**Product**
A wind turbine pitch servomotor. One motor per blade drives a separate reducer, turns the blade, and holds it when power is gone.

**Who needs it**
Turbine builders and owners replacing pitch drives. Technicians work inside a cramped hub, so downtime costs more than the motor.

**Output and duty**
- 4.5 kW at 1,450 rpm from 200 V DC; 75 N·m for a few seconds
- Constant small moves both ways, often slowly under load
- Must reach feather straight from the hub battery if the converter fails
- With power off, holds at least 65 N·m at the shaft, also at the worst friction
- Reports speed, and absolute position over 500 turns

**Fits**
- Flange IEC 60072 FF215: spigot 180 j6, four M12 bolts on 215 mm, put in from the motor's side
- Shaft end 28 j6 × 60, keyed
- One hub cable with a size 16 B hood: six power and 36 signal contacts

**Limits**
- 900 mm behind the flange face, 560 mm high, 320 mm wide
- 125 kg, carried by the flange alone while the hub turns it through every direction

**Environment**
- Air from −30 to +40 °C; IP55

**Service**
- Parts that wear in running are changed with the motor on its reducer
- The hold can be released without electricity

**Business**
- 400 a year
- Factory cost aim €2,600; all tooling together under €60,000
- The maker is a special-motor firm with winding, machining, sheet-metal and assembly shops. It buys from foundries, die casters, forges, moulders, stampers, extruders, and gear and spring makers.

The designer's answer:

### What the blade asks of the motor

4,500 W at 1,450 rpm is 29.6 N·m. The 75 N·m peak sizes the electrical side. The shaft may see more: a gust against the holding brake loads it up to the brake's own slip torque.

The flange carries the motor as a cantilever. About 110 kg at roughly 0.3 m gives 324 N·m when the shaft lies level, and the direction reverses as the hub turns. Four M8 screws on a 100.5 mm radius tie the flange through the front shield to the yoke. The worst one sees 324 / (2 × 0.1005) = 1.6 kN, well below the 17 kN or so of preload in a class 8.8 screw.

### A machine that runs straight from a battery

A permanent-magnet AC servomotor would be lighter, but it reaches feather only while its inverter works. A brushed DC machine needs only the battery, contactors and a starting resistor. Its price is brushes that wear, so access to them shapes the housing.

The machine has four poles and a wave-wound armature with 372 conductors. At 10 mWb a pole it generates 0.010 × 372 × (1,450/60) × 2 = 180 V, leaving 20 V for windings, brushes and rectifier. It gives about 1.2 N·m per ampere before friction, so the rated point takes 26 A and the peak 65 A. With an estimated 0.57 Ω in the windings, speed at the peak falls below 1,300 rpm.

The field is compound: 540 × 1.8 A of shunt and 7 × 26 A of series make 1,154 ampere-turns. The series turns support the field when the armature current rises. A diode bridge keeps their polarity on reversal. Four interpoles of 30 turns give 780 ampere-turns each against the armature's 605 a pole, for clean commutation both ways.

### One kilowatt of heat at low speed

Input is 200 × 27.8 = 5,560 W, so about 1 kW stays inside. A plain closed skin of 0.34 m² sheds some 200 W at 60 K. A fan on the shaft fails just when the motor works slowly, so the blower has its own motor.

Its place follows from the room:
- Behind the encoder, a fan with its guard adds about 100 mm: 912 mm, over the limit.
- At the side, the blower makes the motor more than 500 mm wide.
- On top, with the terminal box stacked above, the height is at least 585 mm.
- On top, with the box in front of it, the height is 506 mm.

The bought 160 mm wheel moves 600 m³/h in free air. At half that flow, the air warms by about 11 K. It enters a plenum over flattened fins, runs round both sides and leaves along the bottom.

### Iron where flux and heat pass

The yoke is one ductile iron casting, 220 mm outside, 187 mm inside and 320 mm long, with 19 ring fins. A steel tube in a finned sleeve would put a joint in the heat's way. The 16.5 mm wall carries half a pole's flux: 5 mWb / (16.5 × 209 mm) = 1.45 T if none of it spreads beyond the poles' length.

The main poles are stacks of 110 stamped sheets on tapped bars. With 440 sheets a motor and 176,000 a year, a stamping tool pays. The interpoles are solid steel, since their flux returns through a solid yoke anyway.

The shields, brake cover, terminal box and lid are A356. In iron they would weigh 2.7 times as much, much of it far from the flange. All are sand cast: at 400 a year, dies for so many housings would break the tooling limit. The mounting flange stays in cast iron. Behind it the neck shrinks to 188 mm in four bays, so that M12 washers and a ring spanner fit.

### Holding the blade

Six springs press a plate onto a disc with two friction faces. Each spring gives 56.9 N/mm × 7.3 mm = 415 N. Torque is 2,490 N × 2 × 0.35 × 0.052 m = 90 N·m, or 77 N·m at the lining's least friction of 0.30. A single face would hold only 39 N·m.

A 24 V coil lifts the plate by 0.3 mm. At 1.5 T on the inner pole the magnet pulls about 3.7 kN, against 2.6 kN of springs at the end of the lift. Three turned sleeves set the gap, so nothing is adjusted.

The brake sits at the rear, where it can be serviced with the motor mounted. Three M5 × 50 screws, put in place of the plate's shoulder screws, release it without power.

### Shaft, keys and bearings

The shaft is C45. At 90 N·m the drive key's flanks see 90 / 0.014 / (42 × 3 mm) = 51 MPa. The brake key, shorter and on a smaller radius, sees 65 MPa.

A sealed 6306 locates the rotor in the rear shield. A sealed 6307 floats in the flange against a wave spring, so the shaft can grow with heat. A hollow-shaft tachogenerator gives speed. A multiturn encoder behind a bellows coupling gives position. Both are driven by a separate sensor shaft that is pressed into the motor shaft.

### Brushes changed inside the hub

Eight brushes stand in four brass holders. At 26 A each carries 6.5 A over 125 mm², or 5.2 A/cm². Torsion springs press them with about 4 N and follow 9 mm of wear.

Four 42 mm ports in the yoke open over them, under the jacket. The jacket is rolled steel sheet, 1.52 mm thick and 270 mm across, and carries the blower. Six screws hold it. It slides back about 380 mm to clear the ports, blower and all.

A half-ring baffle in its rear mouth shuts the upper half behind the fins and rests the blower's overhang on the yoke.

### Leads and cables

Everything enters at the size 16 B connector on the box lid. Two 40 A pins in parallel carry the armature current each way. Every lead from lid to box has slack, so the lid stands open while the studs are wired.

Two cables run outside, one to the blower and one to brake and sensors. Each parts at a coupler beside the blower's foot, so the jacket comes off with nothing unwired.

### Bought parts

Lamination stack, commutator, brushes, bearings, friction disc, sensors, fan motor, wheel and connector are catalogue or specialist goods. The slot wedges are class H epoxy-glass laminate, since phenolic laminate is unlikely to last at the armature's 165 °C. The fan motor is a closed one, bought to IP55; with open vanes it would reach only about IP44. The steel wheel is pressed onto the fan's aluminium can with 0.04 mm on the radius. Cooling by 50 K costs 46 × 11×10⁻⁶ × 50 = 0.025 mm, which leaves 0.015 mm at −30 °C. Can and bore may thus lose less than 0.03 mm on the diameter to tolerances, to be agreed with their makers.

### Order of building

1. Poles and coils go into the yoke, then front shield and flange.
2. The wound armature slides in from behind.
3. The rear shield follows with bearing and brush gear already fitted; brushes go in through the ports.
4. Brake, cover, tachogenerator and encoder stack up rearward, each centred by the piece before it.
5. Jacket, blower and terminal box come last.

### Check against the brief

- **4.5 kW at 1,450 rpm:** met by calculation. Continuous running is to be tested; the armature is estimated at 165 °C in 40 °C air, against 180 °C for class H.
- **75 N·m:** to be tested, at reduced speed.
- **Small moves, slowly under load:** the blower cools at any speed. Not shown for the commutator: at standstill the same few bars carry all the current, so their heating and the brushes' life must be tested.
- **Feather from the battery:** the machine suits it; to be tested with the hub's contactors. Switched on at standstill at −30 °C, where the windings' hot 0.57 Ω falls to about 0.3 Ω, 200 V would drive some 670 A, ten times the 65 A peak. So the motor's wiring diagram puts a resistor of 200 / 65 − 0.3 = 2.8 Ω in the battery's lead to the armature, beside the contactors in the hub's cabinet; the converter's lead has none. On the battery it stays in circuit, since a bypass under load brings the surge back; it slows the motor at rated torque to (180 − 26 × 2.8) / 180 × 1,450 = 860 rpm, and whether that feathers the blade fast enough is to be checked.
- **Hold 65 N·m:** met by calculation, 77 N·m at least friction and 74 N·m after 0.3 mm of wear. That leaves 12% for the springs' tolerance, which their drawing must hold. To be tested.
- **Speed and position:** met by tachogenerator and multiturn encoder, which counts 4,096 turns against the 500 asked.
- **Flange, shaft end, connector:** met as drawn, with a 180 mm spigot, four 14.5 mm holes on 215 mm, a keyed end of 28 × 60 mm, and six power and 36 signal pins in size 16 B. The j6 limits go on the drawings.
- **Room:** met, 812 mm of 900 behind the flange face, 506 mm of 560 high, 285 mm of 320 wide over the screw heads.
- **125 kg:** estimated at 110 kg; to be weighed.
- **IP55:** to be tested for the housing. The fan motor is bought to IP55; without vanes it cools less well, so its own heating is to be tested.
- **−30 to +40 °C:** to be tested.
- **Wearing parts changed in place:** met for the brushes (jacket back, port caps out), the brake disc (rear opened), the tachogenerator (encoder off) and the fan motor (blower unbolted). Missed for the shaft seal, which goes in from the flange face; changing bearings is also a workshop job. Neither has a cheap cure, so before release the buyer must be asked whether a spare motor may go in while they are renewed.
- **Release without electricity:** met, but the sensors and brake cover must come off first. It is a service job, not a quick one.
- **€2,600 and €60,000 of tooling:** not costed. Sand castings, a rolled jacket, stock bar and bought electrical parts serve both, but quotes must be added up before release.

One more weak spot remains. The blower on its jacket is estimated to resonate near 70 Hz, against 35 Hz from the fan, whose second harmonic falls on it. It needs a vibration test, and a stiffer blower seat if it shakes.

design.py (build123d, millimetres) builds the pieces and their assembly, and ends with product, the parts list, where each made piece names the folder of its shop programs. Its other words: bodies: what moves as one, the first standing still; joins: how the copies of a body hold; joints: a tree, each at 0 in the pose drawn; after: joints that move first; holds_by: the pair that keeps a setting, or hand, or load; stops: copies that meet at the end of a range; springs: their two ends; cables: drawn only; order: each copy with the way it comes from, and how far; show: about six seconds of the product at work; stands: false if it is held, hung or bolted down; mounted: what a wall, door or bench holds; part_of: the larger machine; in_place: wound, tied or threaded where it sits; yearly: how many are made in a year; spec: the ratings, loads, sizes and flows of such a product; drives: what moves each axis. Part 1 of 4:

FILE: design.py
"""Blade pitch servomotor, frame size 112: four-pole DC, 200 V, 4.5 kW at 1450 rpm, with spring brake, sensors and blower."""

import math
from collections import namedtuple
from functools import cache

from build123d import *


# A station (..._AT) is a distance behind the flange face. Round pieces are built with z rearward, y up and x to the left.
QUARTERS, DIAGONALS, THIRDS = (0, 90, 180, 270), (45, 135, 225, 315), (90, 210, 330)
SHEET, BEND_R = 1.52, 2
LEAD = 0.5  # lead-in chamfer
SLIP, SPIGOT_PLAY, PRESS = 0.02, 0.04, 0.02  # on the radius: play of a pilot and of a housing's spigot, interference of a pressed ring
GASKET, FOAM, GASKET_GAP = 2, 2.5, 1.7  # flat rubber and closed-cell foam, free and squeezed
PITCH = {3: 0.5, 4: 0.7, 5: 0.8, 6: 1, 8: 1.25, 10: 1.5, 12: 1.5, 20: 1.5, 24: 1.5}
SET_SCREW_L, SHOULDER_D, SHOULDER_L, SHOULDER_THREAD = 6, 6, 40, 9.5  # ISO 4026 M4; ISO 7379 with M5
SUNK_HEAD, SUNK = 2.24, 0.8  # ISO 10642 head in diameters, and how far it lies under the face
CLEAR = {3: 3.4, 4: 4.5, 5: 5.5, 6: 6.6, 8: 9}
JACKET_RELIEF, GUARD_RELIEF = 4, 2.5  # under thin sheet the thread starts so deep that the screw stretches over a diameter

# Flange, IEC 60072 FF215; its four holes take M12 bolts
FLANGE_R, FLANGE_T, SPIGOT_R, SPIGOT_H, MOUNT_R, MOUNT_D = 125, 16, 90, 4, 107.5, 14.5
RECESS_R, RECESS_AT, WEB_AT, HUB_R, HUB_END = 85.5, 1, 9, 49, 37
REGISTER_R, REGISTER_H, FLANGE_POCKET_R = 89, 5, 83
DIMPLE_R, DRAIN_R, DRAIN_ANGLES = 99, 80, (220, 310)
TIE_R, TIE_ANGLES, TIE_SINK = 100.5, (25, 115, 205, 295), 9
LIP_R, SEAL_R, SEAL_AT, SEAL_W = 21.5, 23.5, 2, 7
WAVE_AT = 11
Bearing = namedtuple("Bearing", "bore outer width at")
FRONT_BEARING, REAR_BEARING = Bearing(17.5, 40, 21, 14), Bearing(15, 36, 19, 434)  # 6307 and 6306

# Jacket, blower seat, nameplate and inspection plug
JACKET_R, JACKET_AT, JACKET_END = 135, 30, 432
AXIS_Z, JACKET_IN, SEAM = JACKET_R, JACKET_R - SHEET, 0.2
# Notches and air window: first angle, last angle, first station, last station
JACKET_CUTS = [(30, 48, JACKET_AT, 88), (132, 150, JACKET_AT, 88), (210, 240, JACKET_AT, 88), (300, 330, JACKET_AT, 88),
               (40, 140, JACKET_AT, 75), (62, 118, JACKET_AT, 97), (66, 114, 202, 396)]
SIDE_SCREW_AT, TOP_SCREW_AT, TOP_SCREW_ANGLES = 39, 221, (51, 129)
SEAT_HALF, SEAT_TOP, SEAT_SLOPE, SEAT_AT, SEAT_END = 66, 141, 75, 190, 427
LABEL_T, LABEL_W, LABEL_AT, LABEL_ANGLES, RIVET_ANGLES, RIVET_HOLE = 0.61, 50, 370, (19, 50), (23.5, 45.5), 3.1
PLUG_AT, PLUG_SEAT, PLUG_HOLE = 375, 129, 34
BAFFLE_IN, BAFFLE_ANGLES, BAFFLE_SCREW_R, BAFFLE_SCREW_ANGLES, BAFFLE_LUG_W = 111.5, (0, 180), 122, (75, 105), 18

# Front shield and yoke; the yoke is one iron casting with its fins, so no joint lies between the poles and the cooling air
YOKE_R, YOKE_IN, YOKE_AT, YOKE_L = 110, 93.5, 96, 320
YOKE_END, SHIELD_L, SHIELD_SPIGOT = YOKE_AT + YOKE_L, YOKE_AT - FLANGE_T, 5
NECK_R, NECK_IN = MOUNT_R - 13.5, 87  # room for an ISO 7089 M12 washer and a ring spanner
FIN_FOOT, COLLAR_R, SECTOR, DISC_AT = 98, 110, 60, 88
FIN_R, FIN_TIP, FIN_FLARE, FIN_PITCH, FIN_FLAT = 132, 4.5, 0.9, 16, 120
LAND_R = JACKET_IN - 0.04  # four pads that the jacket springs onto and is screwed to; two lugs take its baffle
SHORT_FINS_AT = [41 + k * FIN_PITCH for k in range(3)]
YOKE_FINS_AT, YOKE_FIN_TIP, PLENUM = [114 + k * FIN_PITCH for k in range(19)], 5, YOKE_R + 5
RELIEF_R, YOKE_LAND, SCREW_PAD_W = 95, 154, 13  # the bore's two halves run out in a narrow cast groove
AIR_CHANNEL, STUMP_R = 80, YOKE_R + 1  # for so many degrees along the bottom, and at each pole screw, the fins are only stumps
VENT_AT, VENT_SEAT, VENT_SPOT, VENT_THREAD = 346, YOKE_R - 2, 26, 10  # the housing breathes at the bottom, under the jacket
SIDE_PAD_HALF, SIDE_PAD_END = 22, 48
PAD_HALF, PAD_TOP, PAD_AT, PAD_WALL, LEAD_HOLE_AT = 58, 136.5, 38, 6, 67
GASKET_SEAT, GASKET_SEAT_DEPTH = (84, 50, 6), 1.6  # the box sits metal to metal on the pad, round a sunk gasket
LEAD_WAY, LEAD_WAY_X, FRAME_EARTH_X, FRAME_EARTH_DEPTH = (56, 38, 10), -8, 26, 10
PAD_SCREWS = [(x, y) for x in (-48, 48) for y in (48, 86)]

# Field system
CORE_R, CORE_AT, CORE_L = 60, 116, 220
CORE_MID, CORE_END = CORE_AT + CORE_L / 2, CORE_AT + CORE_L
POLE_SHEETS, POLE_SHEET_T, POLE_CORNER = 110, 1.9, 1
POLE_BORE, POLE_L, POLE_SCREWS = CORE_R + 1, POLE_SHEETS * POLE_SHEET_T, (-4 * FIN_PITCH, 4 * FIN_PITCH)
POLE_HALF, POLE_SHELF, SHOE_HALF = 20, 65, 32.5  # the shoe covers 0.70 of the pole pitch
POLE_BAR_W, POLE_BAR_H, POLE_BAR_X, POLE_BAR_PLAY = 15.875, 12.7, 80.5, 0.15
POLE_BAR_L = POLE_L - POLE_SHEET_T  # its welds lie sunk in the end sheets
INTER_FACE, INTER_L, INTER_HALF, INTER_SHOE, INTER_SHELF = CORE_R + 3, 200, 6, 7.94, 66
FIELD_BUILD, INTER_BUILD, COIL_BED, PROBE_R = 19, 12, 0.2, 72
FIELD_AT, INTER_AT = CORE_MID - POLE_L / 2 - FIELD_BUILD, CORE_MID - INTER_L / 2 - INTER_BUILD

# Armature
SLOTS, SLOT_FOOT, SLOT_TOP, SLOT_NARROW, SLOT_WIDE, SLOT_MOUTH, WEDGE_T = 31, 38.5, 57, 3.8, 6.4, 2.4, 1.5
RING_R, RING_T = 37, 6
WINDING_AT, RISER_AT, TRACK_AT, TRACK_L, TRACK_R, RISER_R, BARS, BAND_W = 82, 359, 365, 44, 47.5, 56, 93, 17

# Shaft; its end is 28 j6 x 60 with a DIN 332 M10 centre and a DIN 6885 key
END_R, END_L, CENTRE_D, KEY_TURN = 14, 60, 12, 240
COLLAR_SEAT, CORE_SEAT, COMMUTATOR_SEAT, BRAKE_SEAT, SHAFT_END = 22, 20, 18.5, 12.5, 538
PILOT_PLAY = 0.08  # core and commutator slide on a pilot and find their keys before they reach their press seats
KEY_W, KEY_H, KEY_DEPTH = 8, 7, 4
BRAKE_HUB_AT, BRAKE_HUB_L = 457, 50
Key = namedtuple("Key", "seat at length")
DRIVE_KEY = Key(END_R, -END_L / 2, 50)
CORE_KEY, COMMUTATOR_KEY = Key(CORE_SEAT, 307, 90), Key(COMMUTATOR_SEAT, 393, 40)
BRAKE_KEY = Key(BRAKE_SEAT, BRAKE_HUB_AT + BRAKE_HUB_L / 2, 45)  # 65 MPa on its flanks at 90 N m
Circlip = namedtuple("Circlip", "groove outer thick width at")  # DIN 471
BEARING_CLIP = Circlip(14.3, 18.5, 1.5, 1.6, REAR_BEARING.at + REAR_BEARING.width)
HUB_CLIP = Circlip(11.95, 15.5, 1.2, 1.3, BRAKE_HUB_AT + BRAKE_HUB_L)
STUB_R, STUB_L, STUB_PRESS, SENSOR_SHAFT_R, TACHO_SEAT, TIP_R, TIP_AT, TIP_END = 7, 24, 0.015, 10, 8, 5, 670, 692

# Rear shield with the brake pot, and the two covers
REAR_R, REAR_RECESS_R, REAR_WEB_AT, BOLT_SEAT_AT, FLOOR_AT = 110, 90, 430.5, 448, 459
BOLT_SEAT_R, BOLT_SEAT_STEP, SHOULDER_R = 91, 1.5, 31
BRAKE_THREAD_RELIEF = 8  # the brake's bolt holes go through the floor and are tapped from the rocker's side, clear of the pot's wall
CAP_R, CAP_AT, CAP_T, CAP_NIP, CAP_SCREW_R = 49, BEARING_CLIP.at, 5.8, 0.2, 42
POT_R, POT_IN, RIM_R, RIM_AT, COVER_AT, COVER_KNEE, COVER_END, COVER_END_R = 84, 76, 89.5, 527, 534, 566, 620, 79.5
POT_SPIGOT_R, POT_SPIGOT_L, O_RING_R, O_RING_AT, O_RING_W = 85, 9, 83.5, COVER_AT + 3, 2.65
COVER_WALL, COVER_END_T, TACHO_PILOT = 6, 8, 25
LUG_R, LUG_TIP, LUG_ROOT, LUG_SCREW_R, COVER_LUG_T = 102, 5, 24, 96, 4.5
OUTLET_ANGLE, OUTLET_AT, OUTLET_R = 112, (COVER_KNEE + COVER_END) / 2, (RIM_R - 1 + COVER_END_R) / 2
HOOD_R, HOOD_AT, HOOD_END, HOOD_FLANGE_R, HOOD_SCREW_R, HOOD_BEND = 54, COVER_END + GASKET_GAP, 812, 69, 62, 3.2

# Brush gear; the live holders keep 12 mm of creepage to the shield
ROCKER_R, ROCKER_IN, ROCKER_T, ROCKER_SCREW_R = REAR_RECESS_R - 0.15, 54, 14, 68
ROCKER_SLOT = (6, 8.5)  # lets the neutral be set 4 degrees, a whole bar, each way; this is done once, before the brake goes in
ROCKER_AT = REAR_WEB_AT - ROCKER_T
BRUSH_T, BRUSH_W, BRUSH_H, BRUSH_STEP, BRUSH_PLAY, BRUSH_MID, BRUSH_GROOVE = 10, 12.5, 25, 10.5, 0.15, TRACK_AT + TRACK_L / 2, 0.6
HOLDER_IN, HOLDER_H, HOLDER_HALF, HOLDER_L = TRACK_R + 2.5, 18, 7.5, 48.5
EAR_H, EAR_HALF, EAR_T, EAR_CORNER, EAR_SCREW, ARBOR_UP, ARBOR_ASIDE, TAB_T = 26, 23, 12, 5, 13, 20, 17, 0.8
HOLDER_MID, HOLDER_TOP = BRUSH_MID - ROCKER_AT, HOLDER_IN + HOLDER_H
# A torsion spring on an arbor presses each brush with 4 N, 33 kPa, and still with 25 kPa when it has worn by 9
FINGER_WIRE, FINGER_COIL_R, FINGER_TURNS, FINGER_PITCH, FINGER_BEND_R, FINGER_PRELOAD = 0.9, 4, 8, 1, 2, 120
FINGER_HEADINGS, FINGER_RISE, FINGER_TIP = (19, -115, -45), 5, 1  # the tip follows the worn brush into its pocket
TAIL_LEG = 5  # it lies along the holder's side, wherever the coil stands on its arbor
PORT_D, PORT_SEAT, PORT_PAD, PORT_CAP_L, PORT_CAP_RIB = 42, YOKE_R + 2, 26, 16, 0.8  # the brushes are changed through four ports under the jacket

# Brake: 6 springs x 415 N x 2 faces x 0.35 x 52 mm = 90 N m, three times the rated torque, and 77 N m at the lining's least
BRAKE_R = POT_IN - 0.1  # the pot centres the magnet and takes its 60 W, at a step of 10 K
BRAKE_BOLT_R, SLEEVE_R, SLEEVE_PILOT, SLEEVE_SUNK, BRAKE_BORE = 68, 6.5, 5, 4, 26
COUNTER_R, COUNTER_T, COUNTER_IN, DISC_T, DISC_R, LINING_IN = POT_IN - 0.4, 7.5, 41, 10, 60, 44
PLATE_R, PLATE_T, AIR_GAP, MAGNET_L = 75, 12, 0.3, 42
DISC_FACE = FLOOR_AT + COUNTER_T
PLATE_AT = DISC_FACE + DISC_T
MAGNET_AT = PLATE_AT + PLATE_T + AIR_GAP
MAGNET_END, SLEEVE_L = MAGNET_AT + MAGNET_L, MAGNET_AT - DISC_FACE
COIL_IN, COIL_OUT, COIL_DEPTH, COIL_LEAD_R = 40, 56, 30, 48  # at 1.5 T the poles pull 3700 N against 2490 N of springs
POCKET_R, POCKET_DEPTH, BUFFER_DEPTH = 65, 30, 5
SPRING_ANGLES, BUFFER_ANGLES = range(0, 360, 60), (30, 150, 270)
Spring = namedtuple("Spring", "wire outer coils free fitted")
BRAKE_SPRING = Spring(2.5, 12.5, 7, 37.6, POCKET_DEPTH + AIR_GAP)
# Three shoulder screws keep plate and springs on the magnet; M5 x 50 screws in their place release the brake without power
PLATE_SCREW_ANGLES, PLATE_SCREW_PLAY = (45, 165, 285), 1.5
GAUGE_D, GAUGE_ANGLES, GAUGE_PLUG_L, GAUGE_PLUG_RIB = 16, (180, 300), 7, 0.6  # plugged windows for a feeler gauge
SPLINE_MODULE, SPLINE_TEETH, SPLINE_PLAY = 1.5, 30, 0.1

# Sensors; each is centred by a pilot in the piece before it
TACHO_R, TACHO_L, TACHO_PILOT_H, TACHO_SCREW_R, TACHO_ANGLES, TACHO_ROTOR_AT = 40, 46, 3, 34, (30, 150, 270), COVER_END + 4
BRACKET_AT, BRACKET_L, BRACKET_T, BRACKET_WAIST = COVER_END + TACHO_L, 57, 6, 20.5
ENCODER_R, ENCODER_L, ENCODER_PILOT, ENCODER_SCREW_R, ENCODER_AT = 29, 60, 18, 24, BRACKET_AT + BRACKET_L  # 58 mm clamping flange
COUPLING_AT, COUPLING_L, COUPLING_R, SET_SCREW_IN, TACHO_HUB_R, TACHO_ROTOR_L = 678, 32, 12.5, 5, 14, 35
FLAT_DEPTH, FLAT_L = 1, 18  # every set screw bears on a flat; the hubs are turned to the flats, wherever these stand
STRIP_Y, STRIP_SCREW, STRIP_T, STRIP_H = 30, 17, 5, 14
CABLE_HOLE_R, CABLE_HOLE_ANGLES = 46, (55, 125)

# Terminal box, lid and heat sink, built with the product's own axes about the middle of the box
BOX_AT, BOX_H, BOX_LOW, BOX_HIGH, BOX_CORNER, BOX_WALL, BOX_FLOOR, BOX_STEP = 104, 50, 79.5, 81, 15, 4.5, 7, 4
BOX_RIM, BOX_RIM_T, BOX_EAR, BOX_EAR_T, LID_SCREW = 89.5, 4, 59, 13, 81.5
GLAND_X, GLAND_Y, GLAND_Z, GLAND_THREAD = 91, 30, 28, 15
ELBOW_Z, ELBOW_L, ELBOW_DROOP, SENSOR_CABLE, BLOWER_CABLE = 19, 32, 25, 7, 6
RAIL_Y, RAIL_Z = 31, 26
BOX_DRAFT = math.degrees(math.atan((BOX_HIGH - BOX_LOW) / (BOX_H - BOX_STEP)))
BOSS_TOP, BOARD_Y, BOARD_SCREW, CAPACITOR_XY, EARTH_XY = 16, 12, 14, (46, 54), (-20, 56)
BOARD_T, STUD_X, STUD_Y, CAPACITOR_H, BOX_SCREW_SEAT = 12, 28, 14, 50, BOX_FLOOR - 1.5
GROMMET_Y, GROMMET_D = LEAD_HOLE_AT - BOX_AT, 32
LID_Z, LID_H, LID_RIM, LID_RIM_T, LID_EAR, LID_EAR_T = BOX_H + GASKET_GAP, 28, 91, 7, 67, 13.5
LID_LOW, LID_HIGH, LID_CORNER, LID_WALL, LID_ROOF = 85.5, 84, 20, 5, 6
LID_EARTH_XY = (0, -70)
SINK_X, SINK_L, SINK_W, SINK_H, SINK_BASE, SINK_FINS, SINK_FIN = 44.5, 63, 100, 40, 10, 11, 2
SINK_PITCH = (SINK_W - SINK_FIN) / (SINK_FINS - 1)
SINK_SCREW, BRIDGE_W, BRIDGE_L, BRIDGE_H = 2.5 * SINK_PITCH, 32, 63, 20

# Both outside cables part at a coupler, so that jacket and blower slide off the brush ports with nothing unwired
Coupler = namedtuple("Coupler", "d length cable x z")  # x and z from the foot screw that holds their clip
SENSOR_COUPLER, BLOWER_COUPLER, COUPLER_GRIP = Coupler(20, 75, SENSOR_CABLE, 26.5, -12), Coupler(16, 60, BLOWER_CABLE, 18.5, 6), 20

# Heavy-duty connector, size 16 B: fixing 103 x 32, insert 77.5 x 27, panel cut-out 86 x 35
PLUG_XY, PLUG_FIXING, INSERT_FIXING, PLUG_CUTOUT, CUTOUT_R = (-36.5, 3), (32, 103), (27, 77.5), (35, 86), 4.5
PLUG_W, PLUG_L, PLUG_H, PLUG_FLANGE_L, PLUG_FLANGE_T, LEDGE_Z, INSERT_TOP = 43, 93, 25, 113, 4, 21, 35
PLUG_GASKET, PLUG_GAP = 1.2, 1  # free and squeezed
PIVOT_Y, PIVOT_Z, LEVER_OPEN, LEVER_SWING = 23.5, 19, 14, (-15, 20)

# Blower, built with x forward, y up and z toward the inlet; foot holes 115 x 105
BLOWER_AT, BLOWER_UP = 346, 246
SCROLL_ARCS = [((10, -3.5), 128), ((10, 7), 117.5), ((-8, 7), 99.5), ((-8, -6), 86.5)]  # centre and radius of each quarter turn
SCROLL_FRONT, SCROLL_THROAT = SCROLL_ARCS[0][0][0] + SCROLL_ARCS[0][1], 45
SCROLL_HALF, SCROLL_WALL, SCROLL_DRAFT, SCROLL_EDGE = 50, 4, 1.5, 5
FOOT_X, FOOT_Y, FOOT_L, FOOT_HALF, FOOT_T = 94, SEAT_TOP - BLOWER_UP, 120, 65, 5
FOOT_SCREWS = [(FOOT_X + x, z) for z in (57.5, -57.5) for x in (-52.5, 52.5)]
SEAM_ANGLES, SEAM_LUG_OUT, SEAM_LUG_T, SEAM_RIB_T = (20, 155, 220), 6, 5, 3
INLET_R, BELL_R, GUARD_R, GUARD_SCREW_R, GUARD_T, GUARD_CROWN, MESH, MESH_WIRE = 61, 13, 92, 87.5, 2, 13, 8, 0.9
DISH_R, DISH_MOUTH, DISH_Z, FAN_SCREW_R, GUARD_BOSS_L = 46, 60, -38, 29, 10.5
WHEEL_R, WHEEL_IN, WHEEL_BACK, WHEEL_W, BLADES, CAN_R, CAN_END = 80, 67, -26, 60, 38, 46, 51
WHEEL_PRESS = 0.04  # on the radius: the steel hub keeps its grip on the aluminium can in frost

UP, DOWN = (0, 0, 1), (0, 0, -1)
ON_BASE = (Align.CENTER, Align.CENTER, Align.MIN)


def polar(r, angle, z=0):
    return Vector(r * math.cos(math.radians(angle)), r * math.sin(math.radians(angle)), z)


def corners(width, length):
    return [(x * width / 2, y * length / 2) for x in (-1, 1) for y in (-1, 1)]


def outline(points, plane=Plane.XY):
    """A closed sketch through the points; a third number rounds that corner."""
    with BuildSketch(plane) as sketch:
        with BuildLine():
            Polyline(*[p[:2] for p in points], close=True)
        make_face()
        for u, v, radius in (p for p in points if len(p) == 3):
            fillet(sketch.vertices().sort_by_distance((u, v, 0))[0], radius)
    return sketch.sketch


def section(points, start=0, turn=0):
    """Half a round piece, from (radius, station) points; the piece's z = 0 lies at the station start."""
    return outline(points, Plane((0, 0, -start), polar(1, turn), polar(1, turn - 90)))


def ring(inner, outer, z0, z1, mode=Mode.ADD):
    with BuildSketch(Plane.XY.offset(z0)) as sketch:
        Circle(outer)
        if inner:
            Circle(inner, mode=Mode.SUBTRACT)
    extrude(sketch.sketch, z1 - z0, mode=mode)


def sector(inner, outer, z0, z1, first, last, mode=Mode.ADD):
    revolve(section([(inner, z0), (outer, z0), (outer, z1), (inner, z1)], turn=first), Axis.Z, last - first, mode=mode)


def block(x0, x1, y0, y1, z0, z1, mode=Mode.ADD):
    with Locations(((x0 + x1) / 2, (y0 + y1) / 2, (z0 + z1) / 2)):
        Box(abs(x1 - x0), abs(y1 - y0), abs(z1 - z0), mode=mode)


def pad(width, length, radius, z0, z1, at=(0, 0), taper=0, mode=Mode.ADD):
    with BuildSketch(Plane((*at, z0))) as sketch:
        RectangleRounded(width, length, radius)
    extrude(sketch.sketch, z1 - z0, taper=taper, mode=mode)


def posts(places, radius, z0, z1, mode=Mode.ADD):
    with Locations(*[(*tuple(p)[:2], z0) for p in places]):
        Cylinder(radius, z1 - z0, align=ON_BASE, mode=mode)


def hexagon(flats, z0, z1, mode=Mode.ADD):
    with BuildSketch(Plane.XY.offset(z0)) as sketch:
        RegularPolygon(flats / 2, 6, major_radius=False)
    extrude(sketch.sketch, z1 - z0, mode=mode)


def octagon(half, corner, z, radius=3):
    a, b = half, half - corner
    return outline([(x, y, radius) for x, y in ((a, b), (b, a), (-b, a), (-a, b), (-a, -b), (-b, -a), (b, -a), (a, -b))], Plane.XY.offset(z))


def fin(root, at, tip=FIN_TIP):
    return [(root, at - tip / 2 - FIN_FLARE, 2.5), (FIN_R, at - tip / 2), (FIN_R, at + tip / 2), (root, at + tip / 2 + FIN_FLARE, 2.5)]


Bore = namedtuple("Bore", "at along d depth flat thread thread_depth sink", defaults=(False, 0, 0, 0))


def tapped(at, along, size, depth):
    return Bore(at, along, round(size - PITCH[size], 1), depth + 3 * PITCH[size], False, size, depth)


def relieved(places, size, relief, depth):
    """Tapped holes at the places (point, direction), each behind a length of clearance hole."""
    return [*[Bore(*place, CLEAR[size], relief) for place in places], *[tapped(*place, size, relief + depth) for place in places]]


def countersunk(at, along, size, depth):
    return Bore(at, along, CLEAR[size], depth, sink=SUNK_HEAD * size + 2 * SUNK)


@cache
def bore_room(d, depth, flat, thread, thread_depth, sink):
    mouth = [(thread / 2, 0), (thread / 2, thread_depth), (d / 2, thread_depth)] if thread else [(d / 2, 0)]
    if sink:
        mouth = [(sink / 2, 0), (d / 2, (sink - d) / 2)]
    with BuildPart() as room:
        revolve(section([(0, 0), *mouth, (d / 2, depth), (0, depth + (0 if flat else 0.3 * d))]), Axis.Z)
    return room.part.solid()


def drill(bores):
    """Cuts drilled, flat-bottomed, countersunk and tapped holes; a thread is plain at its major diameter."""
    add([Plane(b.at, z_dir=b.along) * bore_room(*b[2:]) for b in bores], mode=Mode.SUBTRACT)


# ---------------------------------------------------------------- housing

FLANGE_FACE = [(SPIGOT_R - 1, -SPIGOT_H), (SPIGOT_R, 1 - SPIGOT_H), (SPIGOT_R, 0), (FLANGE_R - 1, 0), (FLANGE_R, 1)]
FLANGE_BACK = [(FLANGE_R, FLANGE_T - 1), (FLANGE_R - 1, FLANGE_T), (REGISTER_R - SPIGOT_PLAY, FLANGE_T),
               (REGISTER_R - SPIGOT_PLAY, FLANGE_T + REGISTER_H - LEAD), (REGISTER_R - SPIGOT_PLAY - LEAD, FLANGE_T + REGISTER_H)]
FLANGE_POCKET = [(FLANGE_POCKET_R, FLANGE_T + REGISTER_H), (FLANGE_POCKET_R - 1, WEB_AT, 4), (HUB_R + 2, WEB_AT, 4), (HUB_R, HUB_END)]
FLANGE_BORE = [(FRONT_BEARING.outer + 1, HUB_END), (FRONT_BEARING.outer, HUB_END - 1), (FRONT_BEARING.outer, WAVE_AT),
               (LIP_R, WAVE_AT), (LIP_R, SEAL_AT + SEAL_W)]
FLANGE_RECESS = [(SEAL_R, SEAL_AT + SEAL_W), (SEAL_R, RECESS_AT + 1), (SEAL_R + LEAD, RECESS_AT), (RECESS_R, RECESS_AT, 4), (RECESS_R, -SPIGOT_H)]
FLANGE_HOLES = [*[Bore(polar(MOUNT_R, a), UP, MOUNT_D, FLANGE_T + 1) for a in DIAGONALS],
                *[Bore(polar(DIMPLE_R, a), UP, 12.5, 6) for a in QUARTERS],
                *[Bore(polar(TIE_R, a), UP, CLEAR[8], FLANGE_T + 1) for a in TIE_ANGLES],
                *[Bore(polar(TIE_R, a), UP, 17, TIE_SINK, True) for a in TIE_ANGLES],
                *[Bore(polar(DRAIN_R, a, RECESS_AT), UP, 3, 12) for a in DRAIN_ANGLES]]


def make_flange():
    with BuildPart() as flange:
        revolve(section(FLANGE_FACE + FLANGE_BACK + FLANGE_POCKET + FLANGE_BORE + FLANGE_RECESS), Axis.Z)
        drill(FLANGE_HOLES)
    return flange.part


SHIELD_REGISTER = [(REGISTER_R + LEAD, FLANGE_T), (REGISTER_R, FLANGE_T + LEAD), (REGISTER_R, FLANGE_T + REGISTER_H + 1),
                   (NECK_IN, FLANGE_T + REGISTER_H + 1)]
SHIELD_TAIL = [(YOKE_IN - SPIGOT_PLAY - LEAD, YOKE_AT + SHIELD_SPIGOT), (YOKE_IN - SPIGOT_PLAY, YOKE_AT + SHIELD_SPIGOT - LEAD), (YOKE_IN - SPIGOT_PLAY, YOKE_AT)]
FRONT_SHIELD_HOLES = [*[Bore(polar(TIE_R, a, z), way, CLEAR[8], SHIELD_L / 2 + 1) for z, way in ((0, UP), (SHIELD_L, DOWN)) for a in TIE_ANGLES],
                      *relieved([(polar(LAND_R, a, SIDE_SCREW_AT - FLANGE_T), polar(-1, a)) for a in (0, 180)], 6, JACKET_RELIEF, 15),
                      *[tapped((x, PAD_TOP, y - FLANGE_T), (0, -1, 0), 6, 16) for x, y in PAD_SCREWS],
                      tapped((FRAME_EARTH_X, PAD_TOP - FRAME_EARTH_DEPTH, LEAD_HOLE_AT - FLANGE_T), (0, -1, 0), 5, 11)]
FRAME_EARTH_LEDGE = Bore((FRAME_EARTH_X, PAD_TOP, LEAD_HOLE_AT - FLANGE_T), (0, -1, 0), 15, FRAME_EARTH_DEPTH, True)


def front_shield_body(stock=0):
    """Neck, air baffle, four sectors of short fins that leave room for the mounting bolts, side pads and the terminal pad."""
    face, rear, middle = JACKET_AT - FLANGE_T, PAD_AT + PAD_WALL - FLANGE_T, (NECK_IN + NECK_R) / 2 - 1
    front, back, top, tail = FLANGE_T - stock, YOKE_AT + stock, PAD_TOP + stock, YOKE_AT + SHIELD_SPIGOT + stock
    register = [(NECK_IN, front)] if stock else SHIELD_REGISTER
    spigot = [(YOKE_IN + stock - LEAD, tail), (YOKE_IN + stock, back)] if stock else SHIELD_TAIL
    first_fin = fin(FIN_FOOT, SHORT_FINS_AT[0])
    rear_fins = [*[p for at in SHORT_FINS_AT[1:] for p in fin(FIN_FOOT, at)], (FIN_FOOT, DISC_AT + 1), (middle, DISC_AT + 1)]
    comb = [(middle, front), (COLLAR_R, front), (COLLAR_R, *first_fin[0][1:]), *first_fin[1:], *rear_fins]
    behind_wall = [(middle, PAD_AT + 1), (FIN_FOOT, PAD_AT + 1), *rear_fins]
    with BuildPart() as shield:
        revolve(section([*register, (NECK_IN, tail), *spigot, (FIN_R, back), (FIN_R, DISC_AT + 1), (NECK_R, DISC_AT, 3), (NECK_R, front)],
                        FLANGE_T, DIAGONALS[2]), Axis.Z)
        for a in QUARTERS:
            revolve(section(behind_wall if a == 90 else comb, FLANGE_T, a - SECTOR / 2), Axis.Z, SECTOR)
        sector(middle, COLLAR_R, -stock, rear - 1, 90 - SECTOR / 2, 90 + SECTOR / 2)
        posts([polar(TIE_R, a) for a in TIE_ANGLES], 7.5, face, SHIELD_L - 1)  # ribs round the flange screws
        for side in (1, -1):
            with BuildPart(mode=Mode.PRIVATE) as side_pad:
                ring(middle, LAND_R, face, SIDE_PAD_END - FLANGE_T)
                block(0, side * JACKET_R, -SIDE_PAD_HALF, SIDE_PAD_HALF, 0, SHIELD_L, Mode.INTERSECT)
            add(side_pad.part)
        low, high = polar(middle, SECTOR), polar(FIN_R, SECTOR)
        wall = [(low.X, low.Y), (high.X, high.Y), (PAD_HALF + 3, top)]
        root = polar(middle, SECTOR + 1)
        flank = [(root.X, root.Y), (PAD_HALF, PAD_HALF * root.Y / root.X), (PAD_HALF - 1, top)]
        for half, length, toward in ((wall, PAD_WALL, DOWN), (flank, back - FLANGE_T - rear, UP)):
            extrude(outline(half + [(-x, y) for x, y in half[::-1]], Plane.XY.offset(rear)), length, toward)
        sector(CORE_R, NECK_IN, face, tail, 45, 135, Mode.SUBTRACT)
        with BuildSketch(Plane((LEAD_WAY_X, top, LEAD_HOLE_AT - FLANGE_T), (1, 0, 0), (0, -1, 0))):  # way for the leads
            RectangleRounded(*LEAD_WAY)
        extrude(amount=PAD_TOP / 2, taper=2, mode=Mode.SUBTRACT)
        block(-FIN_R, FIN_R, -FIN_FLAT, -JACKET_R, 0, tail, Mode.SUBTRACT)  # the cooling air leaves here
    return shield.part


def make_front_shield():
    with BuildPart() as shield:
        add(front_shield_body())
        with BuildSketch(Plane((0, PAD_TOP, LEAD_HOLE_AT - FLANGE_T), (1, 0, 0), (0, -1, 0))):
            RectangleRounded(*GASKET_SEAT)
        extrude(amount=GASKET_SEAT_DEPTH, mode=Mode.SUBTRACT)
        drill([FRAME_EARTH_LEDGE, *FRONT_SHIELD_HOLES])
    return shield.part


YOKE_INSIDE = [(YOKE_IN + 1, 0), (YOKE_IN, 1), (YOKE_IN, YOKE_LAND), (RELIEF_R, YOKE_LAND + 3)]
POLE_SCREW_SINKS = [countersunk(polar(STUMP_R, a, CORE_MID - YOKE_AT + z), polar(-1, a), size, STUMP_R - YOKE_IN + 1)
                    for angles, size in ((DIAGONALS, 8), (QUARTERS, 6)) for a in angles for z in POLE_SCREWS]
PLUG_SPOT_FACE = Bore((FIN_R, 0, PLUG_AT - YOKE_AT), (-1, 0, 0), PLUG_HOLE, FIN_R - PLUG_SEAT, True)
VENT_SPOT_FACE = Bore((0, -STUMP_R, VENT_AT - YOKE_AT), (0, 1, 0), VENT_SPOT, STUMP_R - VENT_SEAT, True)
JACKET_THREADS = [*[(polar(LAND_R, a, TOP_SCREW_AT - YOKE_AT), polar(-1, a)) for a in TOP_SCREW_ANGLES],
                  *[(polar(BAFFLE_SCREW_R, a, YOKE_L), DOWN) for a in BAFFLE_SCREW_ANGLES]]
YOKE_HOLES = [*POLE_SCREW_SINKS, *relieved(JACKET_THREADS, 6, JACKET_RELIEF, 16),
              Bore((0, -VENT_SEAT, VENT_AT - YOKE_AT), (0, 1, 0), 12 - PITCH[12], VENT_SEAT - YOKE_IN + 2, thread=12, thread_depth=VENT_THREAD + 3),
              Bore((PLUG_SEAT, 0, PLUG_AT - YOKE_AT), (-1, 0, 0), 24 - PITCH[24], PLUG_SEAT - YOKE_IN + 2, thread=24, thread_depth=17),
              *[Bore(polar(PORT_SEAT, a, BRUSH_MID - YOKE_AT), polar(-1, a), PORT_D, PORT_SEAT - YOKE_IN + 4) for a in DIAGONALS],
              *[tapped(polar(TIE_R, a), UP, 8, 17) for a in TIE_ANGLES], *[tapped(polar(TIE_R, a, YOKE_L), DOWN, 8, 17) for a in QUARTERS]]


def strip_along(angle, inner, outer, half, start, end, mode=Mode.ADD):
    """A block on the yoke between two stations."""
    with Locations(Rot(0, 0, angle)):
        block(inner, outer, -half, half, start - YOKE_AT, end - YOKE_AT, mode)


def baffle_lugs(stock):
    """Two drafted lugs behind the last fin, faced with the yoke's end."""
    start, half = YOKE_FINS_AT[-1], BAFFLE_LUG_W / 2
    with BuildPart() as part:
        for x in (polar(BAFFLE_SCREW_R, a).X for a in BAFFLE_SCREW_ANGLES):
            extrude(outline([(x - half - 2, YOKE_IN), (x + half + 2, YOKE_IN), (x + half, FIN_R), (x - half, FIN_R)]), YOKE_L + stock, UP)
        revolve(section([(YOKE_R - 1, start), (FIN_R, start), (FIN_R, YOKE_END + 0.75 * stock), (YOKE_R - 1, YOKE_END + stock)], YOKE_AT, 270), Axis.Z,
                mode=Mode.INTERSECT)
    return part.part


def finned_barrel(land=LAND_R, lug_stock=0):
    """The yoke's outside. Flats on the fins make a plenum under the blower; the air leaves by the channel along the bottom."""
    with BuildPart() as barrel:
        fins = [p for at in YOKE_FINS_AT for p in fin(YOKE_R, at, YOKE_FIN_TIP)]
        revolve(section([(0, YOKE_AT), (YOKE_R, YOKE_AT), *fins, (YOKE_R, YOKE_END), (0, YOKE_END)], YOKE_AT, 270), Axis.Z)
        for z in (CORE_MID - YOKE_AT + offset for offset in POLE_SCREWS):
            for a in (*QUARTERS, *DIAGONALS):
                sector(STUMP_R, JACKET_R, z - FIN_PITCH / 2, z + FIN_PITCH / 2, a - 6, a + 6, Mode.SUBTRACT)
        sector(STUMP_R, JACKET_R, 0, YOKE_L, 270 - AIR_CHANNEL / 2, 270 + AIR_CHANNEL / 2, Mode.SUBTRACT)
        block(-FIN_R, FIN_R, PLENUM, JACKET_R, YOKE_FINS_AT[0] + FIN_PITCH / 2 - YOKE_AT, YOKE_FINS_AT[-1] - FIN_PITCH / 2 - YOKE_AT, Mode.SUBTRACT)
        for a in TOP_SCREW_ANGLES:
            sector(YOKE_R - 1, land, TOP_SCREW_AT - YOKE_AT - SCREW_PAD_W / 2, TOP_SCREW_AT - YOKE_AT + SCREW_PAD_W / 2, a - 4, a + 4)
        add(baffle_lugs(lug_stock))
        with BuildSketch(Plane((YOKE_IN + 6, 0, PLUG_AT - YOKE_AT), z_dir=(1, 0, 0))):
            Circle(PLUG_HOLE / 2 + 4)
        extrude(amount=PLUG_SEAT + 1.5 - YOKE_IN - 6)
        for a in DIAGONALS:
            strip_along(a, YOKE_IN + 6, PORT_SEAT, PORT_PAD, BRUSH_MID - PORT_PAD, BRUSH_MID + PORT_PAD)
            strip_along(a, PORT_SEAT, JACKET_R, PORT_PAD, BRUSH_MID - PORT_PAD, YOKE_END, Mode.SUBTRACT)
        strip_along(RIVET_ANGLES[0], FIN_R - 5, JACKET_R, 5, LABEL_AT - FIN_PITCH / 2, YOKE_END, Mode.SUBTRACT)  # lets the jacket slide off with its rivets
    return barrel.part


def make_yoke():
    with BuildPart() as yoke:
        add(finned_barrel())
        revolve(section([(0, 0), *YOKE_INSIDE, *[(r, YOKE_L - z) for r, z in YOKE_INSIDE[::-1]], (0, YOKE_L)], turn=270), Axis.Z, mode=Mode.SUBTRACT)
        drill([PLUG_SPOT_FACE, VENT_SPOT_FACE, *YOKE_HOLES])
    return yoke.part


def make_membrane_vent():  # M12 x 1.5
    with BuildPart() as vent:
        revolve(section([*shank(12, VENT_THREAD), (7.5, 0), (7.5, 7, 1), (0, 7)]), Axis.Z)
        hexagon(16, 0, 4)
        ring(0, 3, -VENT_THREAD, 3.5, Mode.SUBTRACT)  # up to the membrane
        with Locations((0, 0, 4.25)), PolarLocations(7.5, 6):  # side openings under the cap
            Box(5, 3, 1.25, align=ON_BASE, mode=Mode.SUBTRACT)
    return vent.part


def make_ribbed_cap(d, length, rib):  # its two ribs are squeezed by a quarter of the wall
    r = d / 2
    ribs = [p for z in (-0.7 * length, -0.25 * length) for p in ((r, z - 2 * rib), (r + rib, z), (r, z + 0.6 * rib))]
    with BuildPart() as cap:
        revolve(section([(0, 0), (r - 3 * rib, 0), (r - 3 * rib, -length), (r - 0.6 * rib, -length), *ribs, (r, 0), (r + 2.5, 0), (r + 2.5, 2.5),
                         (0, 2.5)]), Axis.Z)
    return cap.part


REAR_SPIGOT = [(YOKE_IN - SPIGOT_PLAY - LEAD, YOKE_END - SHIELD_SPIGOT), (YOKE_IN - SPIGOT_PLAY, YOKE_END - SHIELD_SPIGOT + LEAD), (YOKE_IN - SPIGOT_PLAY, YOKE_END),
               (REAR_R, YOKE_END)]
BOLT_SEAT = [(REAR_R, BOLT_SEAT_AT), (BOLT_SEAT_R, BOLT_SEAT_AT), (BOLT_SEAT_R, BOLT_SEAT_AT + BOLT_SEAT_STEP)]
POT_OUTSIDE = [(POT_R, BOLT_SEAT_AT + BOLT_SEAT_STEP, 4), (POT_R, RIM_AT, 2), (RIM_R, RIM_AT, 1.5)]
POT_SPIGOT = [(RIM_R, COVER_AT), (POT_SPIGOT_R - SLIP, COVER_AT), (POT_SPIGOT_R - SLIP, COVER_AT + POT_SPIGOT_L - 1),
              (POT_SPIGOT_R - SLIP - LEAD, COVER_AT + POT_SPIGOT_L)]
POT_INSIDE = [(POT_IN + 1, COVER_AT + POT_SPIGOT_L), (POT_IN, COVER_AT + POT_SPIGOT_L - 2), (POT_IN, FLOOR_AT)]
REAR_BORE = [(CAP_R + 0.1, FLOOR_AT), (CAP_R + 0.1, CAP_AT - CAP_NIP), (REAR_BEARING.outer + LEAD, CAP_AT - CAP_NIP),
             (REAR_BEARING.outer, CAP_AT - CAP_NIP - LEAD), (REAR_BEARING.outer, REAR_BEARING.at), (SHOULDER_R, REAR_BEARING.at), (SHOULDER_R, REAR_WEB_AT)]
REAR_RECESS = [(REAR_RECESS_R, REAR_WEB_AT), (REAR_RECESS_R, YOKE_END - SHIELD_SPIGOT + LEAD), (REAR_RECESS_R + LEAD, YOKE_END - SHIELD_SPIGOT)]
FLOOR_Z = FLOOR_AT - YOKE_END
REAR_HOLES = [*[Bore(polar(TIE_R, a), UP, CLEAR[8], BOLT_SEAT_AT + 1 - YOKE_END) for a in QUARTERS],
              *[tapped(polar(CAP_SCREW_R, a, CAP_AT - CAP_NIP - YOKE_END), DOWN, 4, 12.5) for a in QUARTERS],
              *[Bore(polar(BRAKE_BOLT_R, a, FLOOR_Z), DOWN, 2 * SLEEVE_PILOT + 0.2, SLEEVE_SUNK + 0.5) for a in THIRDS],
              *relieved([(polar(BRAKE_BOLT_R, a, REAR_WEB_AT - YOKE_END), UP) for a in THIRDS], 6, BRAKE_THREAD_RELIEF, 17),
              *[Bore(polar(POT_R, a, MAGNET_AT - YOKE_END), polar(-1, a), GAUGE_D, POT_R - POT_IN + 1) for a in GAUGE_ANGLES],
              *[tapped(polar(LUG_SCREW_R, a, COVER_AT - YOKE_END), DOWN, 4, COVER_AT - RIM_AT + 2) for a in DIAGONALS]]


def lugs(z):
    with BuildSketch(Plane.XY.offset(z)) as sketch:
        with PolarLocations(0, 4, DIAGONALS[0]):
            Polygon((POT_R, -LUG_ROOT), (LUG_R, -LUG_TIP), (LUG_R, LUG_TIP), (POT_R, LUG_ROOT), align=None)
        Circle(RIM_R - 3, mode=Mode.SUBTRACT)
    return sketch.sketch


def rocker_slots(z=0):
    with BuildSketch(Plane.XY.offset(z)) as sketch:
        with PolarLocations(ROCKER_SCREW_R, 2):
            SlotCenterToCenter(*ROCKER_SLOT, rotation=90)
    return sketch.sketch


def make_rear_shield():
    with BuildPart() as shield:
        revolve(section(REAR_SPIGOT + BOLT_SEAT + POT_OUTSIDE + POT_SPIGOT + POT_INSIDE + REAR_BORE + REAR_RECESS, YOKE_END, 10), Axis.Z)
        extrude(lugs(RIM_AT - YOKE_END), COVER_AT - RIM_AT)
        ring(O_RING_R, RIM_R, O_RING_AT - YOKE_END, O_RING_AT + O_RING_W - YOKE_END, Mode.SUBTRACT)
        extrude(rocker_slots(FLOOR_Z), FLOOR_AT - REAR_WEB_AT, DOWN, mode=Mode.SUBTRACT)
        drill(REAR_HOLES)
    return shield.part


CAP_HOLES = [countersunk(polar(CAP_SCREW_R, a, CAP_T), DOWN, 4, CAP_T + 1) for a in QUARTERS]


def make_bearing_cap():  # sunk in the pot's floor, it clamps the outer ring
    with BuildPart() as cap:
        ring(SHOULDER_R, CAP_R, 0, CAP_T)
        chamfer(cap.edges().filter_by(GeomType.CIRCLE), LEAD)
        drill(CAP_HOLES)
    return cap.part


COVER_L = COVER_END - COVER_AT
COVER_OUTSIDE = [(RIM_R, COVER_AT), (RIM_R - 1, COVER_KNEE, 30), (COVER_END_R, COVER_END, 3)]
COVER_INSIDE = [(COVER_END_R - COVER_WALL + 1, COVER_END - COVER_END_T, 4), (RIM_R - 1 - COVER_WALL, COVER_KNEE, 30)]
COVER_MOUTH = [(POT_SPIGOT_R - 2, COVER_AT + POT_SPIGOT_L + 1), (POT_SPIGOT_R, COVER_AT + POT_SPIGOT_L + 1), (POT_SPIGOT_R, COVER_AT + 2),
               (POT_SPIGOT_R + 0.8, COVER_AT)]
OUTLET = Plane(polar(OUTLET_R, OUTLET_ANGLE, OUTLET_AT - COVER_AT), z_dir=polar(COVER_END - COVER_KNEE, OUTLET_ANGLE, RIM_R - 1 - COVER_END_R))
COVER_HOLES = [*[Bore(polar(LUG_SCREW_R, a), UP, CLEAR[4], COVER_LUG_T + 1) for a in DIAGONALS],
               *[tapped(polar(HOOD_SCREW_R, a, COVER_L), DOWN, 4, COVER_END_T + 2) for a in DIAGONALS],
               *[tapped(polar(TACHO_SCREW_R, a, COVER_L), DOWN, 4, COVER_END_T + 2) for a in TACHO_ANGLES],
               *[Bore(polar(CABLE_HOLE_R, a, COVER_L), DOWN, 12, COVER_END_T + 1) for a in CABLE_HOLE_ANGLES],
               Bore(OUTLET.origin + OUTLET.z_dir, -OUTLET.z_dir, 13, COVER_WALL + 3)]


def make_brake_cover():
    with BuildPart() as cover:
        revolve(section([*COVER_OUTSIDE, (TACHO_PILOT, COVER_END), (TACHO_PILOT, COVER_END - COVER_END_T), *COVER_INSIDE, *COVER_MOUTH], COVER_AT), Axis.Z)
        extrude(lugs(0), COVER_LUG_T)
        drill(COVER_HOLES)
    return cover.part


HOOD_L = HOOD_END - HOOD_AT
HOOD_INSIDE = [(0, HOOD_L - SHEET), (HOOD_R - SHEET, HOOD_L - SHEET, HOOD_BEND), (HOOD_R - SHEET, 0, HOOD_BEND + SHEET), (HOOD_FLANGE_R, 0)]
HOOD_HOLES = [Bore(polar(HOOD_SCREW_R, a), UP, CLEAR[4], SHEET + 1) for a in DIAGONALS]


def make_encoder_cover():
    with BuildPart() as cover:
        revolve(section([*HOOD_INSIDE, (HOOD_FLANGE_R, SHEET), (HOOD_R, SHEET, HOOD_BEND), (HOOD_R, HOOD_L, HOOD_BEND + SHEET), (0, HOOD_L)]), Axis.Z)
        drill(HOOD_HOLES)
    return cover.part


def make_cover_gasket():
    with BuildPart() as gasket:
        ring(HOOD_R, HOOD_FLANGE_R, 0, FOAM)
        posts([b.at for b in HOOD_HOLES], CLEAR[4] / 2, 0, FOAM, Mode.SUBTRACT)
    return gasket.part


# ---------------------------------------------------------------- jacket

JACKET_HOLES = [*[(a, SIDE_SCREW_AT, CLEAR[6]) for a in (0, 180)], *[(a, TOP_SCREW_AT, CLEAR[6]) for a in TOP_SCREW_ANGLES],
                *[(a, LABEL_AT, RIVET_HOLE) for a in RIVET_ANGLES], (0, PLUG_AT, PLUG_HOLE)]  # angle, station, diameter


def make_jacket():
    length = JACKET_END - JACKET_AT
    with BuildPart() as jacket:
        sector(JACKET_IN, JACKET_R, 0, length, 90 + SEAM / 2, 450 - SEAM / 2)  # the welded seam lies on top
        for first, last, start, end in JACKET_CUTS:
            sector(FIN_R - 1, JACKET_R + 1, start - JACKET_AT, end - JACKET_AT, first, last, Mode.SUBTRACT)
        drill([Bore(polar(JACKET_R + 1, a, at - JACKET_AT), polar(-1, a), d, 5) for a, at, d in JACKET_HOLES])
    return jacket.part


SEAT_L = SEAT_END - SEAT_AT
SEAT_HOLES = [Bore((z, SEAT_TOP, BLOWER_AT - x - SEAT_AT), (0, -1, 0), 8.7, SHEET + 1) for x, z in FOOT_SCREWS]
SEAT_WINDOW = (2 * (SCROLL_HALF - SCROLL_WALL), SCROLL_FRONT - SCROLL_THROAT - 2 * SCROLL_WALL, 4)
SEAT_WINDOW_Z = BLOWER_AT - SEAT_AT - (SCROLL_FRONT + SCROLL_THROAT) / 2
SEAT_KNEE, SEAT_WAY = Vector(SEAT_HALF, SEAT_TOP - SHEET), polar(1, -SEAT_SLOPE)
SEAT_LEG = -SEAT_KNEE.dot(SEAT_WAY) - math.sqrt(JACKET_R**2 - SEAT_KNEE.cross(SEAT_WAY).Z ** 2)  # down to the jacket


def seat_line(out):
    """The seat's section, out from its inside face."""
    knee = SEAT_KNEE + (out * math.tan(math.radians(SEAT_SLOPE / 2)), out)
    foot = SEAT_KNEE + SEAT_WAY * SEAT_LEG + polar(out, 90 - SEAT_SLOPE)
    return [(-foot.X, foot.Y), (-knee.X, knee.Y, BEND_R + out), (knee.X, knee.Y, BEND_R + out), (foot.X, foot.Y)]


def make_blower_seat():
    with BuildPart() as seat:
        extrude(outline(seat_line(0) + seat_line(SHEET)[::-1]), SEAT_L, UP)
        with BuildSketch(Plane((0, SEAT_TOP, SEAT_WINDOW_Z), (1, 0, 0), (0, -1, 0))):
            RectangleRounded(*SEAT_WINDOW)
        extrude(amount=SHEET, mode=Mode.SUBTRACT)
        drill(SEAT_HOLES)
    return seat.part


def make_seat_end():
    with BuildPart() as end:
        extrude(outline(seat_line(0)), SHEET, UP)
        ring(0, JACKET_R, 0, SHEET, Mode.SUBTRACT)
    return end.part

def make_jacket_baffle():  # it shuts the jacket's upper half behind the fins and sets the blower's weight on the yoke
    with BuildPart() as baffle:
        sector(BAFFLE_IN, JACKET_IN, 0, SHEET, *BAFFLE_ANGLES)
        posts([polar(BAFFLE_SCREW_R, a) for a in BAFFLE_SCREW_ANGLES], CLEAR[6] / 2, 0, SHEET, Mode.SUBTRACT)
    return baffle.part


def make_nameplate():
    with BuildPart() as plate:
        sector(JACKET_R, JACKET_R + LABEL_T, -LABEL_W / 2, LABEL_W / 2, *LABEL_ANGLES)
        drill([Bore(polar(JACKET_R + 1, a), polar(-1, a), RIVET_HOLE, 3) for a in RIVET_ANGLES])
    return plate.part


def make_inspection_plug():  # DIN 908 M24 x 1.5
    with BuildPart() as plug:
        revolve(section([(0, -14), (11, -14), (12, -13), (12, 0), (14.5, 0), (14.5, 3.5), (14, 4), (0, 4)]), Axis.Z)
        hexagon(12, -3.5, 4, Mode.SUBTRACT)
    return plug.part


# ---------------------------------------------------------------- field system

POLE_BAR_HOLES = [tapped((POLE_BAR_H / 2, 0, z), (-1, 0, 0), 8, POLE_BAR_H + 3) for z in POLE_SCREWS]
INTER_HOLES = [tapped((YOKE_IN, 0, z), (-1, 0, 0), 6, 16) for z in POLE_SCREWS]


# A main pole is a stack of punched sheets on a tapped bar; where a screw passes, the sheets are notched
SHEETS_AT = [k * POLE_SHEET_T - POLE_L / 2 for k in range(POLE_SHEETS)]
NOTCHED_AT = [z for z in SHEETS_AT if any(abs(z + POLE_SHEET_T / 2 - screw) < (CLEAR[8] + POLE_SHEET_T) / 2 for screw in POLE_SCREWS)]
PLAIN_AT = [z for z in SHEETS_AT if z not in NOTCHED_AT]


def make_pole_sheet(notched=False):
    with BuildPart() as sheet:
        with BuildSketch() as blank:
            Rectangle(POLE_SHELF, 2 * SHOE_HALF, align=(Align.MIN, Align.CENTER))
            Rectangle(YOKE_R, 2 * POLE_HALF, align=(Align.MIN, Align.CENTER))
            Circle(YOKE_IN, mode=Mode.INTERSECT)
            Circle(POLE_BORE, mode=Mode.SUBTRACT)
            with Locations((POLE_BAR_X, 0)):
                Rectangle(POLE_BAR_H + POLE_BAR_PLAY, POLE_BAR_W + POLE_BAR_PLAY, mode=Mode.SUBTRACT)
                if notched:
                    Rectangle(POLE_HALF, CLEAR[8], align=(Align.MIN, Align.CENTER), mode=Mode.SUBTRACT)
            fillet(blank.vertices().filter_by(lambda v: abs(v.Y) > POLE_CORNER), POLE_CORNER)
        extrude(amount=POLE_SHEET_T)
    return sheet.part


def make_pole_bar():
    with BuildPart() as bar:
        pad(POLE_BAR_H, POLE_BAR_W, POLE_CORNER, -POLE_BAR_L / 2, POLE_BAR_L / 2)
        drill(POLE_BAR_HOLES)
    return bar.part


def make_interpole():  # solid, like the yoke that its flux returns through
    with BuildPart() as pole:
        block(INTER_SHELF, YOKE_R, -INTER_HALF, INTER_HALF, -INTER_L / 2, INTER_L / 2)
        block(INTER_FACE, INTER_SHELF, -INTER_SHOE, INTER_SHOE, -INTER_L / 2, INTER_L / 2)
        sector(CORE_R, YOKE_IN, -INTER_L, INTER_L, -45, 45, Mode.INTERSECT)
        drill(INTER_HOLES)
    return pole.part


def pole_coil(half, length, shelf, build, play):
    """A taped coil that lies on the pole's shoe and is formed to the yoke's bore; resin fills the play and leads its heat into both."""
    with BuildPart() as coil:
        with BuildSketch(Plane.YZ.offset(shelf)):
            RectangleRounded(2 * (half + build), length + 2 * build, build)
        extrude(amount=YOKE_IN - shelf)
        fillet(coil.edges().group_by(Axis.X)[0], build / 4)
        block(0, YOKE_R, -half - play, half + play, -length / 2 - play, length / 2 + play, Mode.SUBTRACT)
        sector(CORE_R, YOKE_IN - COIL_BED, -length, length, -45, 45, Mode.INTERSECT)
    return coil.part


def make_field_coil():
    return pole_coil(POLE_HALF, POLE_L, POLE_SHELF, FIELD_BUILD, 1)


def make_interpole_coil():
    return pole_coil(INTER_HALF, INTER_L, INTER_SHELF, INTER_BUILD, 0.4)


def make_temperature_probe():
    with BuildPart() as probe:
        pad(5, 20, 1, -3, 0)
    return probe.part


# ---------------------------------------------------------------- rotor

def stepped(steps):
    """A shaft's outline from (radius, first station, last station), with a lead-in on every outer corner that has room for one."""
    points = []
    for before, (r, start, end), after in zip([(0,), *steps], steps, [*steps[1:], (0,)]):
        points += [(r - LEAD, start), (r, start + LEAD)] if r > before[0] + LEAD else [(r, start)]
        points += [(r, end - LEAD), (r - LEAD, end)] if r > after[0] + LEAD else [(r, end)]
    return points


K5 = 0.004  # on the radius of a bearing seat
CORE_PILOT_AT, COMMUTATOR_PILOT_AT = CORE_END + RING_T + 1, TRACK_AT + TRACK_L - 4
SHAFT_STEPS = [(END_R, -END_L, 0), (FRONT_BEARING.bore + K5, 0, FRONT_BEARING.at + FRONT_BEARING.width),
               (COLLAR_SEAT, FRONT_BEARING.at + FRONT_BEARING.width, CORE_AT - RING_T),
               (CORE_SEAT + PRESS, CORE_AT - RING_T, CORE_PILOT_AT), (CORE_SEAT - PILOT_PLAY, CORE_PILOT_AT, RISER_AT),
               (COMMUTATOR_SEAT + PRESS, RISER_AT, COMMUTATOR_PILOT_AT), (COMMUTATOR_SEAT - PILOT_PLAY, COMMUTATOR_PILOT_AT, REAR_BEARING.at),
               (REAR_BEARING.bore + K5, REAR_BEARING.at, BRAKE_HUB_AT), (BRAKE_SEAT - 0.01, BRAKE_HUB_AT, SHAFT_END)]
SHAFT_KEYS = (DRIVE_KEY, CORE_KEY, COMMUTATOR_KEY, BRAKE_KEY)
SHAFT_CENTRE = tapped((0, 0, -END_L), UP, 10, 22)
STUB_PILOT, STUB_SOCKET = Bore((0, 0, SHAFT_END), DOWN, 2 * STUB_R - 0.5, STUB_L + 3), Bore((0, 0, SHAFT_END), DOWN, 2 * STUB_R, STUB_L + 2, True)
KEYWAY_H = KEY_H - KEY_DEPTH + 0.3  # in a hub


def keyway(seat, z0, z1):
    block(0, seat + KEYWAY_H, -KEY_W / 2, KEY_W / 2, z0, z1, Mode.SUBTRACT)


def key_outline(key, z=0):
    with BuildSketch(Plane((key.seat - KEY_DEPTH, 0, z), UP, (1, 0, 0))) as sketch:
        SlotOverall(key.length, KEY_W)
    return sketch.sketch


def make_shaft():
    with BuildPart() as shaft:
        revolve(section([(0, -END_L), *stepped(SHAFT_STEPS), (0, SHAFT_END)], turn=90), Axis.Z)
        for clip in (BEARING_CLIP, HUB_CLIP):
            ring(clip.groove, clip.outer, clip.at, clip.at + clip.width, Mode.SUBTRACT)
        for key in SHAFT_KEYS:
            extrude(key_outline(key, key.at), KEY_H, mode=Mode.SUBTRACT)
        drill([SHAFT_CENTRE, STUB_PILOT, STUB_SOCKET])
        for end, inward, r in ((-END_L, 1, CENTRE_D / 2), (SHAFT_END, -1, STUB_R + LEAD)):  # 60 degree centres
            revolve(section([(0, end), (r, end), (0, end + inward * r * math.sqrt(3))]), Axis.Z, mode=Mode.SUBTRACT)
    return shaft.part


SENSOR_STEPS = [(STUB_R + STUB_PRESS, SHAFT_END - STUB_L, SHAFT_END), (SENSOR_SHAFT_R, SHAFT_END, TACHO_ROTOR_AT),
                (TACHO_SEAT - 0.01, TACHO_ROTOR_AT, TIP_AT), (TIP_R - 0.01, TIP_AT, TIP_END)]
SENSOR_FLATS = [(TACHO_SEAT - FLAT_DEPTH, TIP_AT - FLAT_L - SET_SCREW_IN, TIP_AT), (TIP_R - FLAT_DEPTH, TIP_END - FLAT_L, TIP_END)]  # height, stations


def make_sensor_shaft():  # pressed home to its shoulder, it carries only the sensors' drag
    with BuildPart() as shaft:
        revolve(section([(0, SHAFT_END - STUB_L), *stepped(SENSOR_STEPS), (0, TIP_END)], SHAFT_END, 90), Axis.Z)
        for height, start, end in SENSOR_FLATS:
            block(height, SENSOR_SHAFT_R, -SENSOR_SHAFT_R, SENSOR_SHAFT_R, start - SHAFT_END, end - SHAFT_END, Mode.SUBTRACT)
    return shaft.part


def make_key(key):  # DIN 6885 A
    with BuildPart() as part:
        extrude(key_outline(key), KEY_H)
    return part.part


def make_circlip(clip):
    with BuildPart() as part:
        sector(clip.groove, clip.outer, 0, clip.thick, 6, 354)
        posts([polar((clip.groove + clip.outer) / 2, a) for a in (14, -14)], 1, 0, clip.thick, Mode.SUBTRACT)
    return part.part
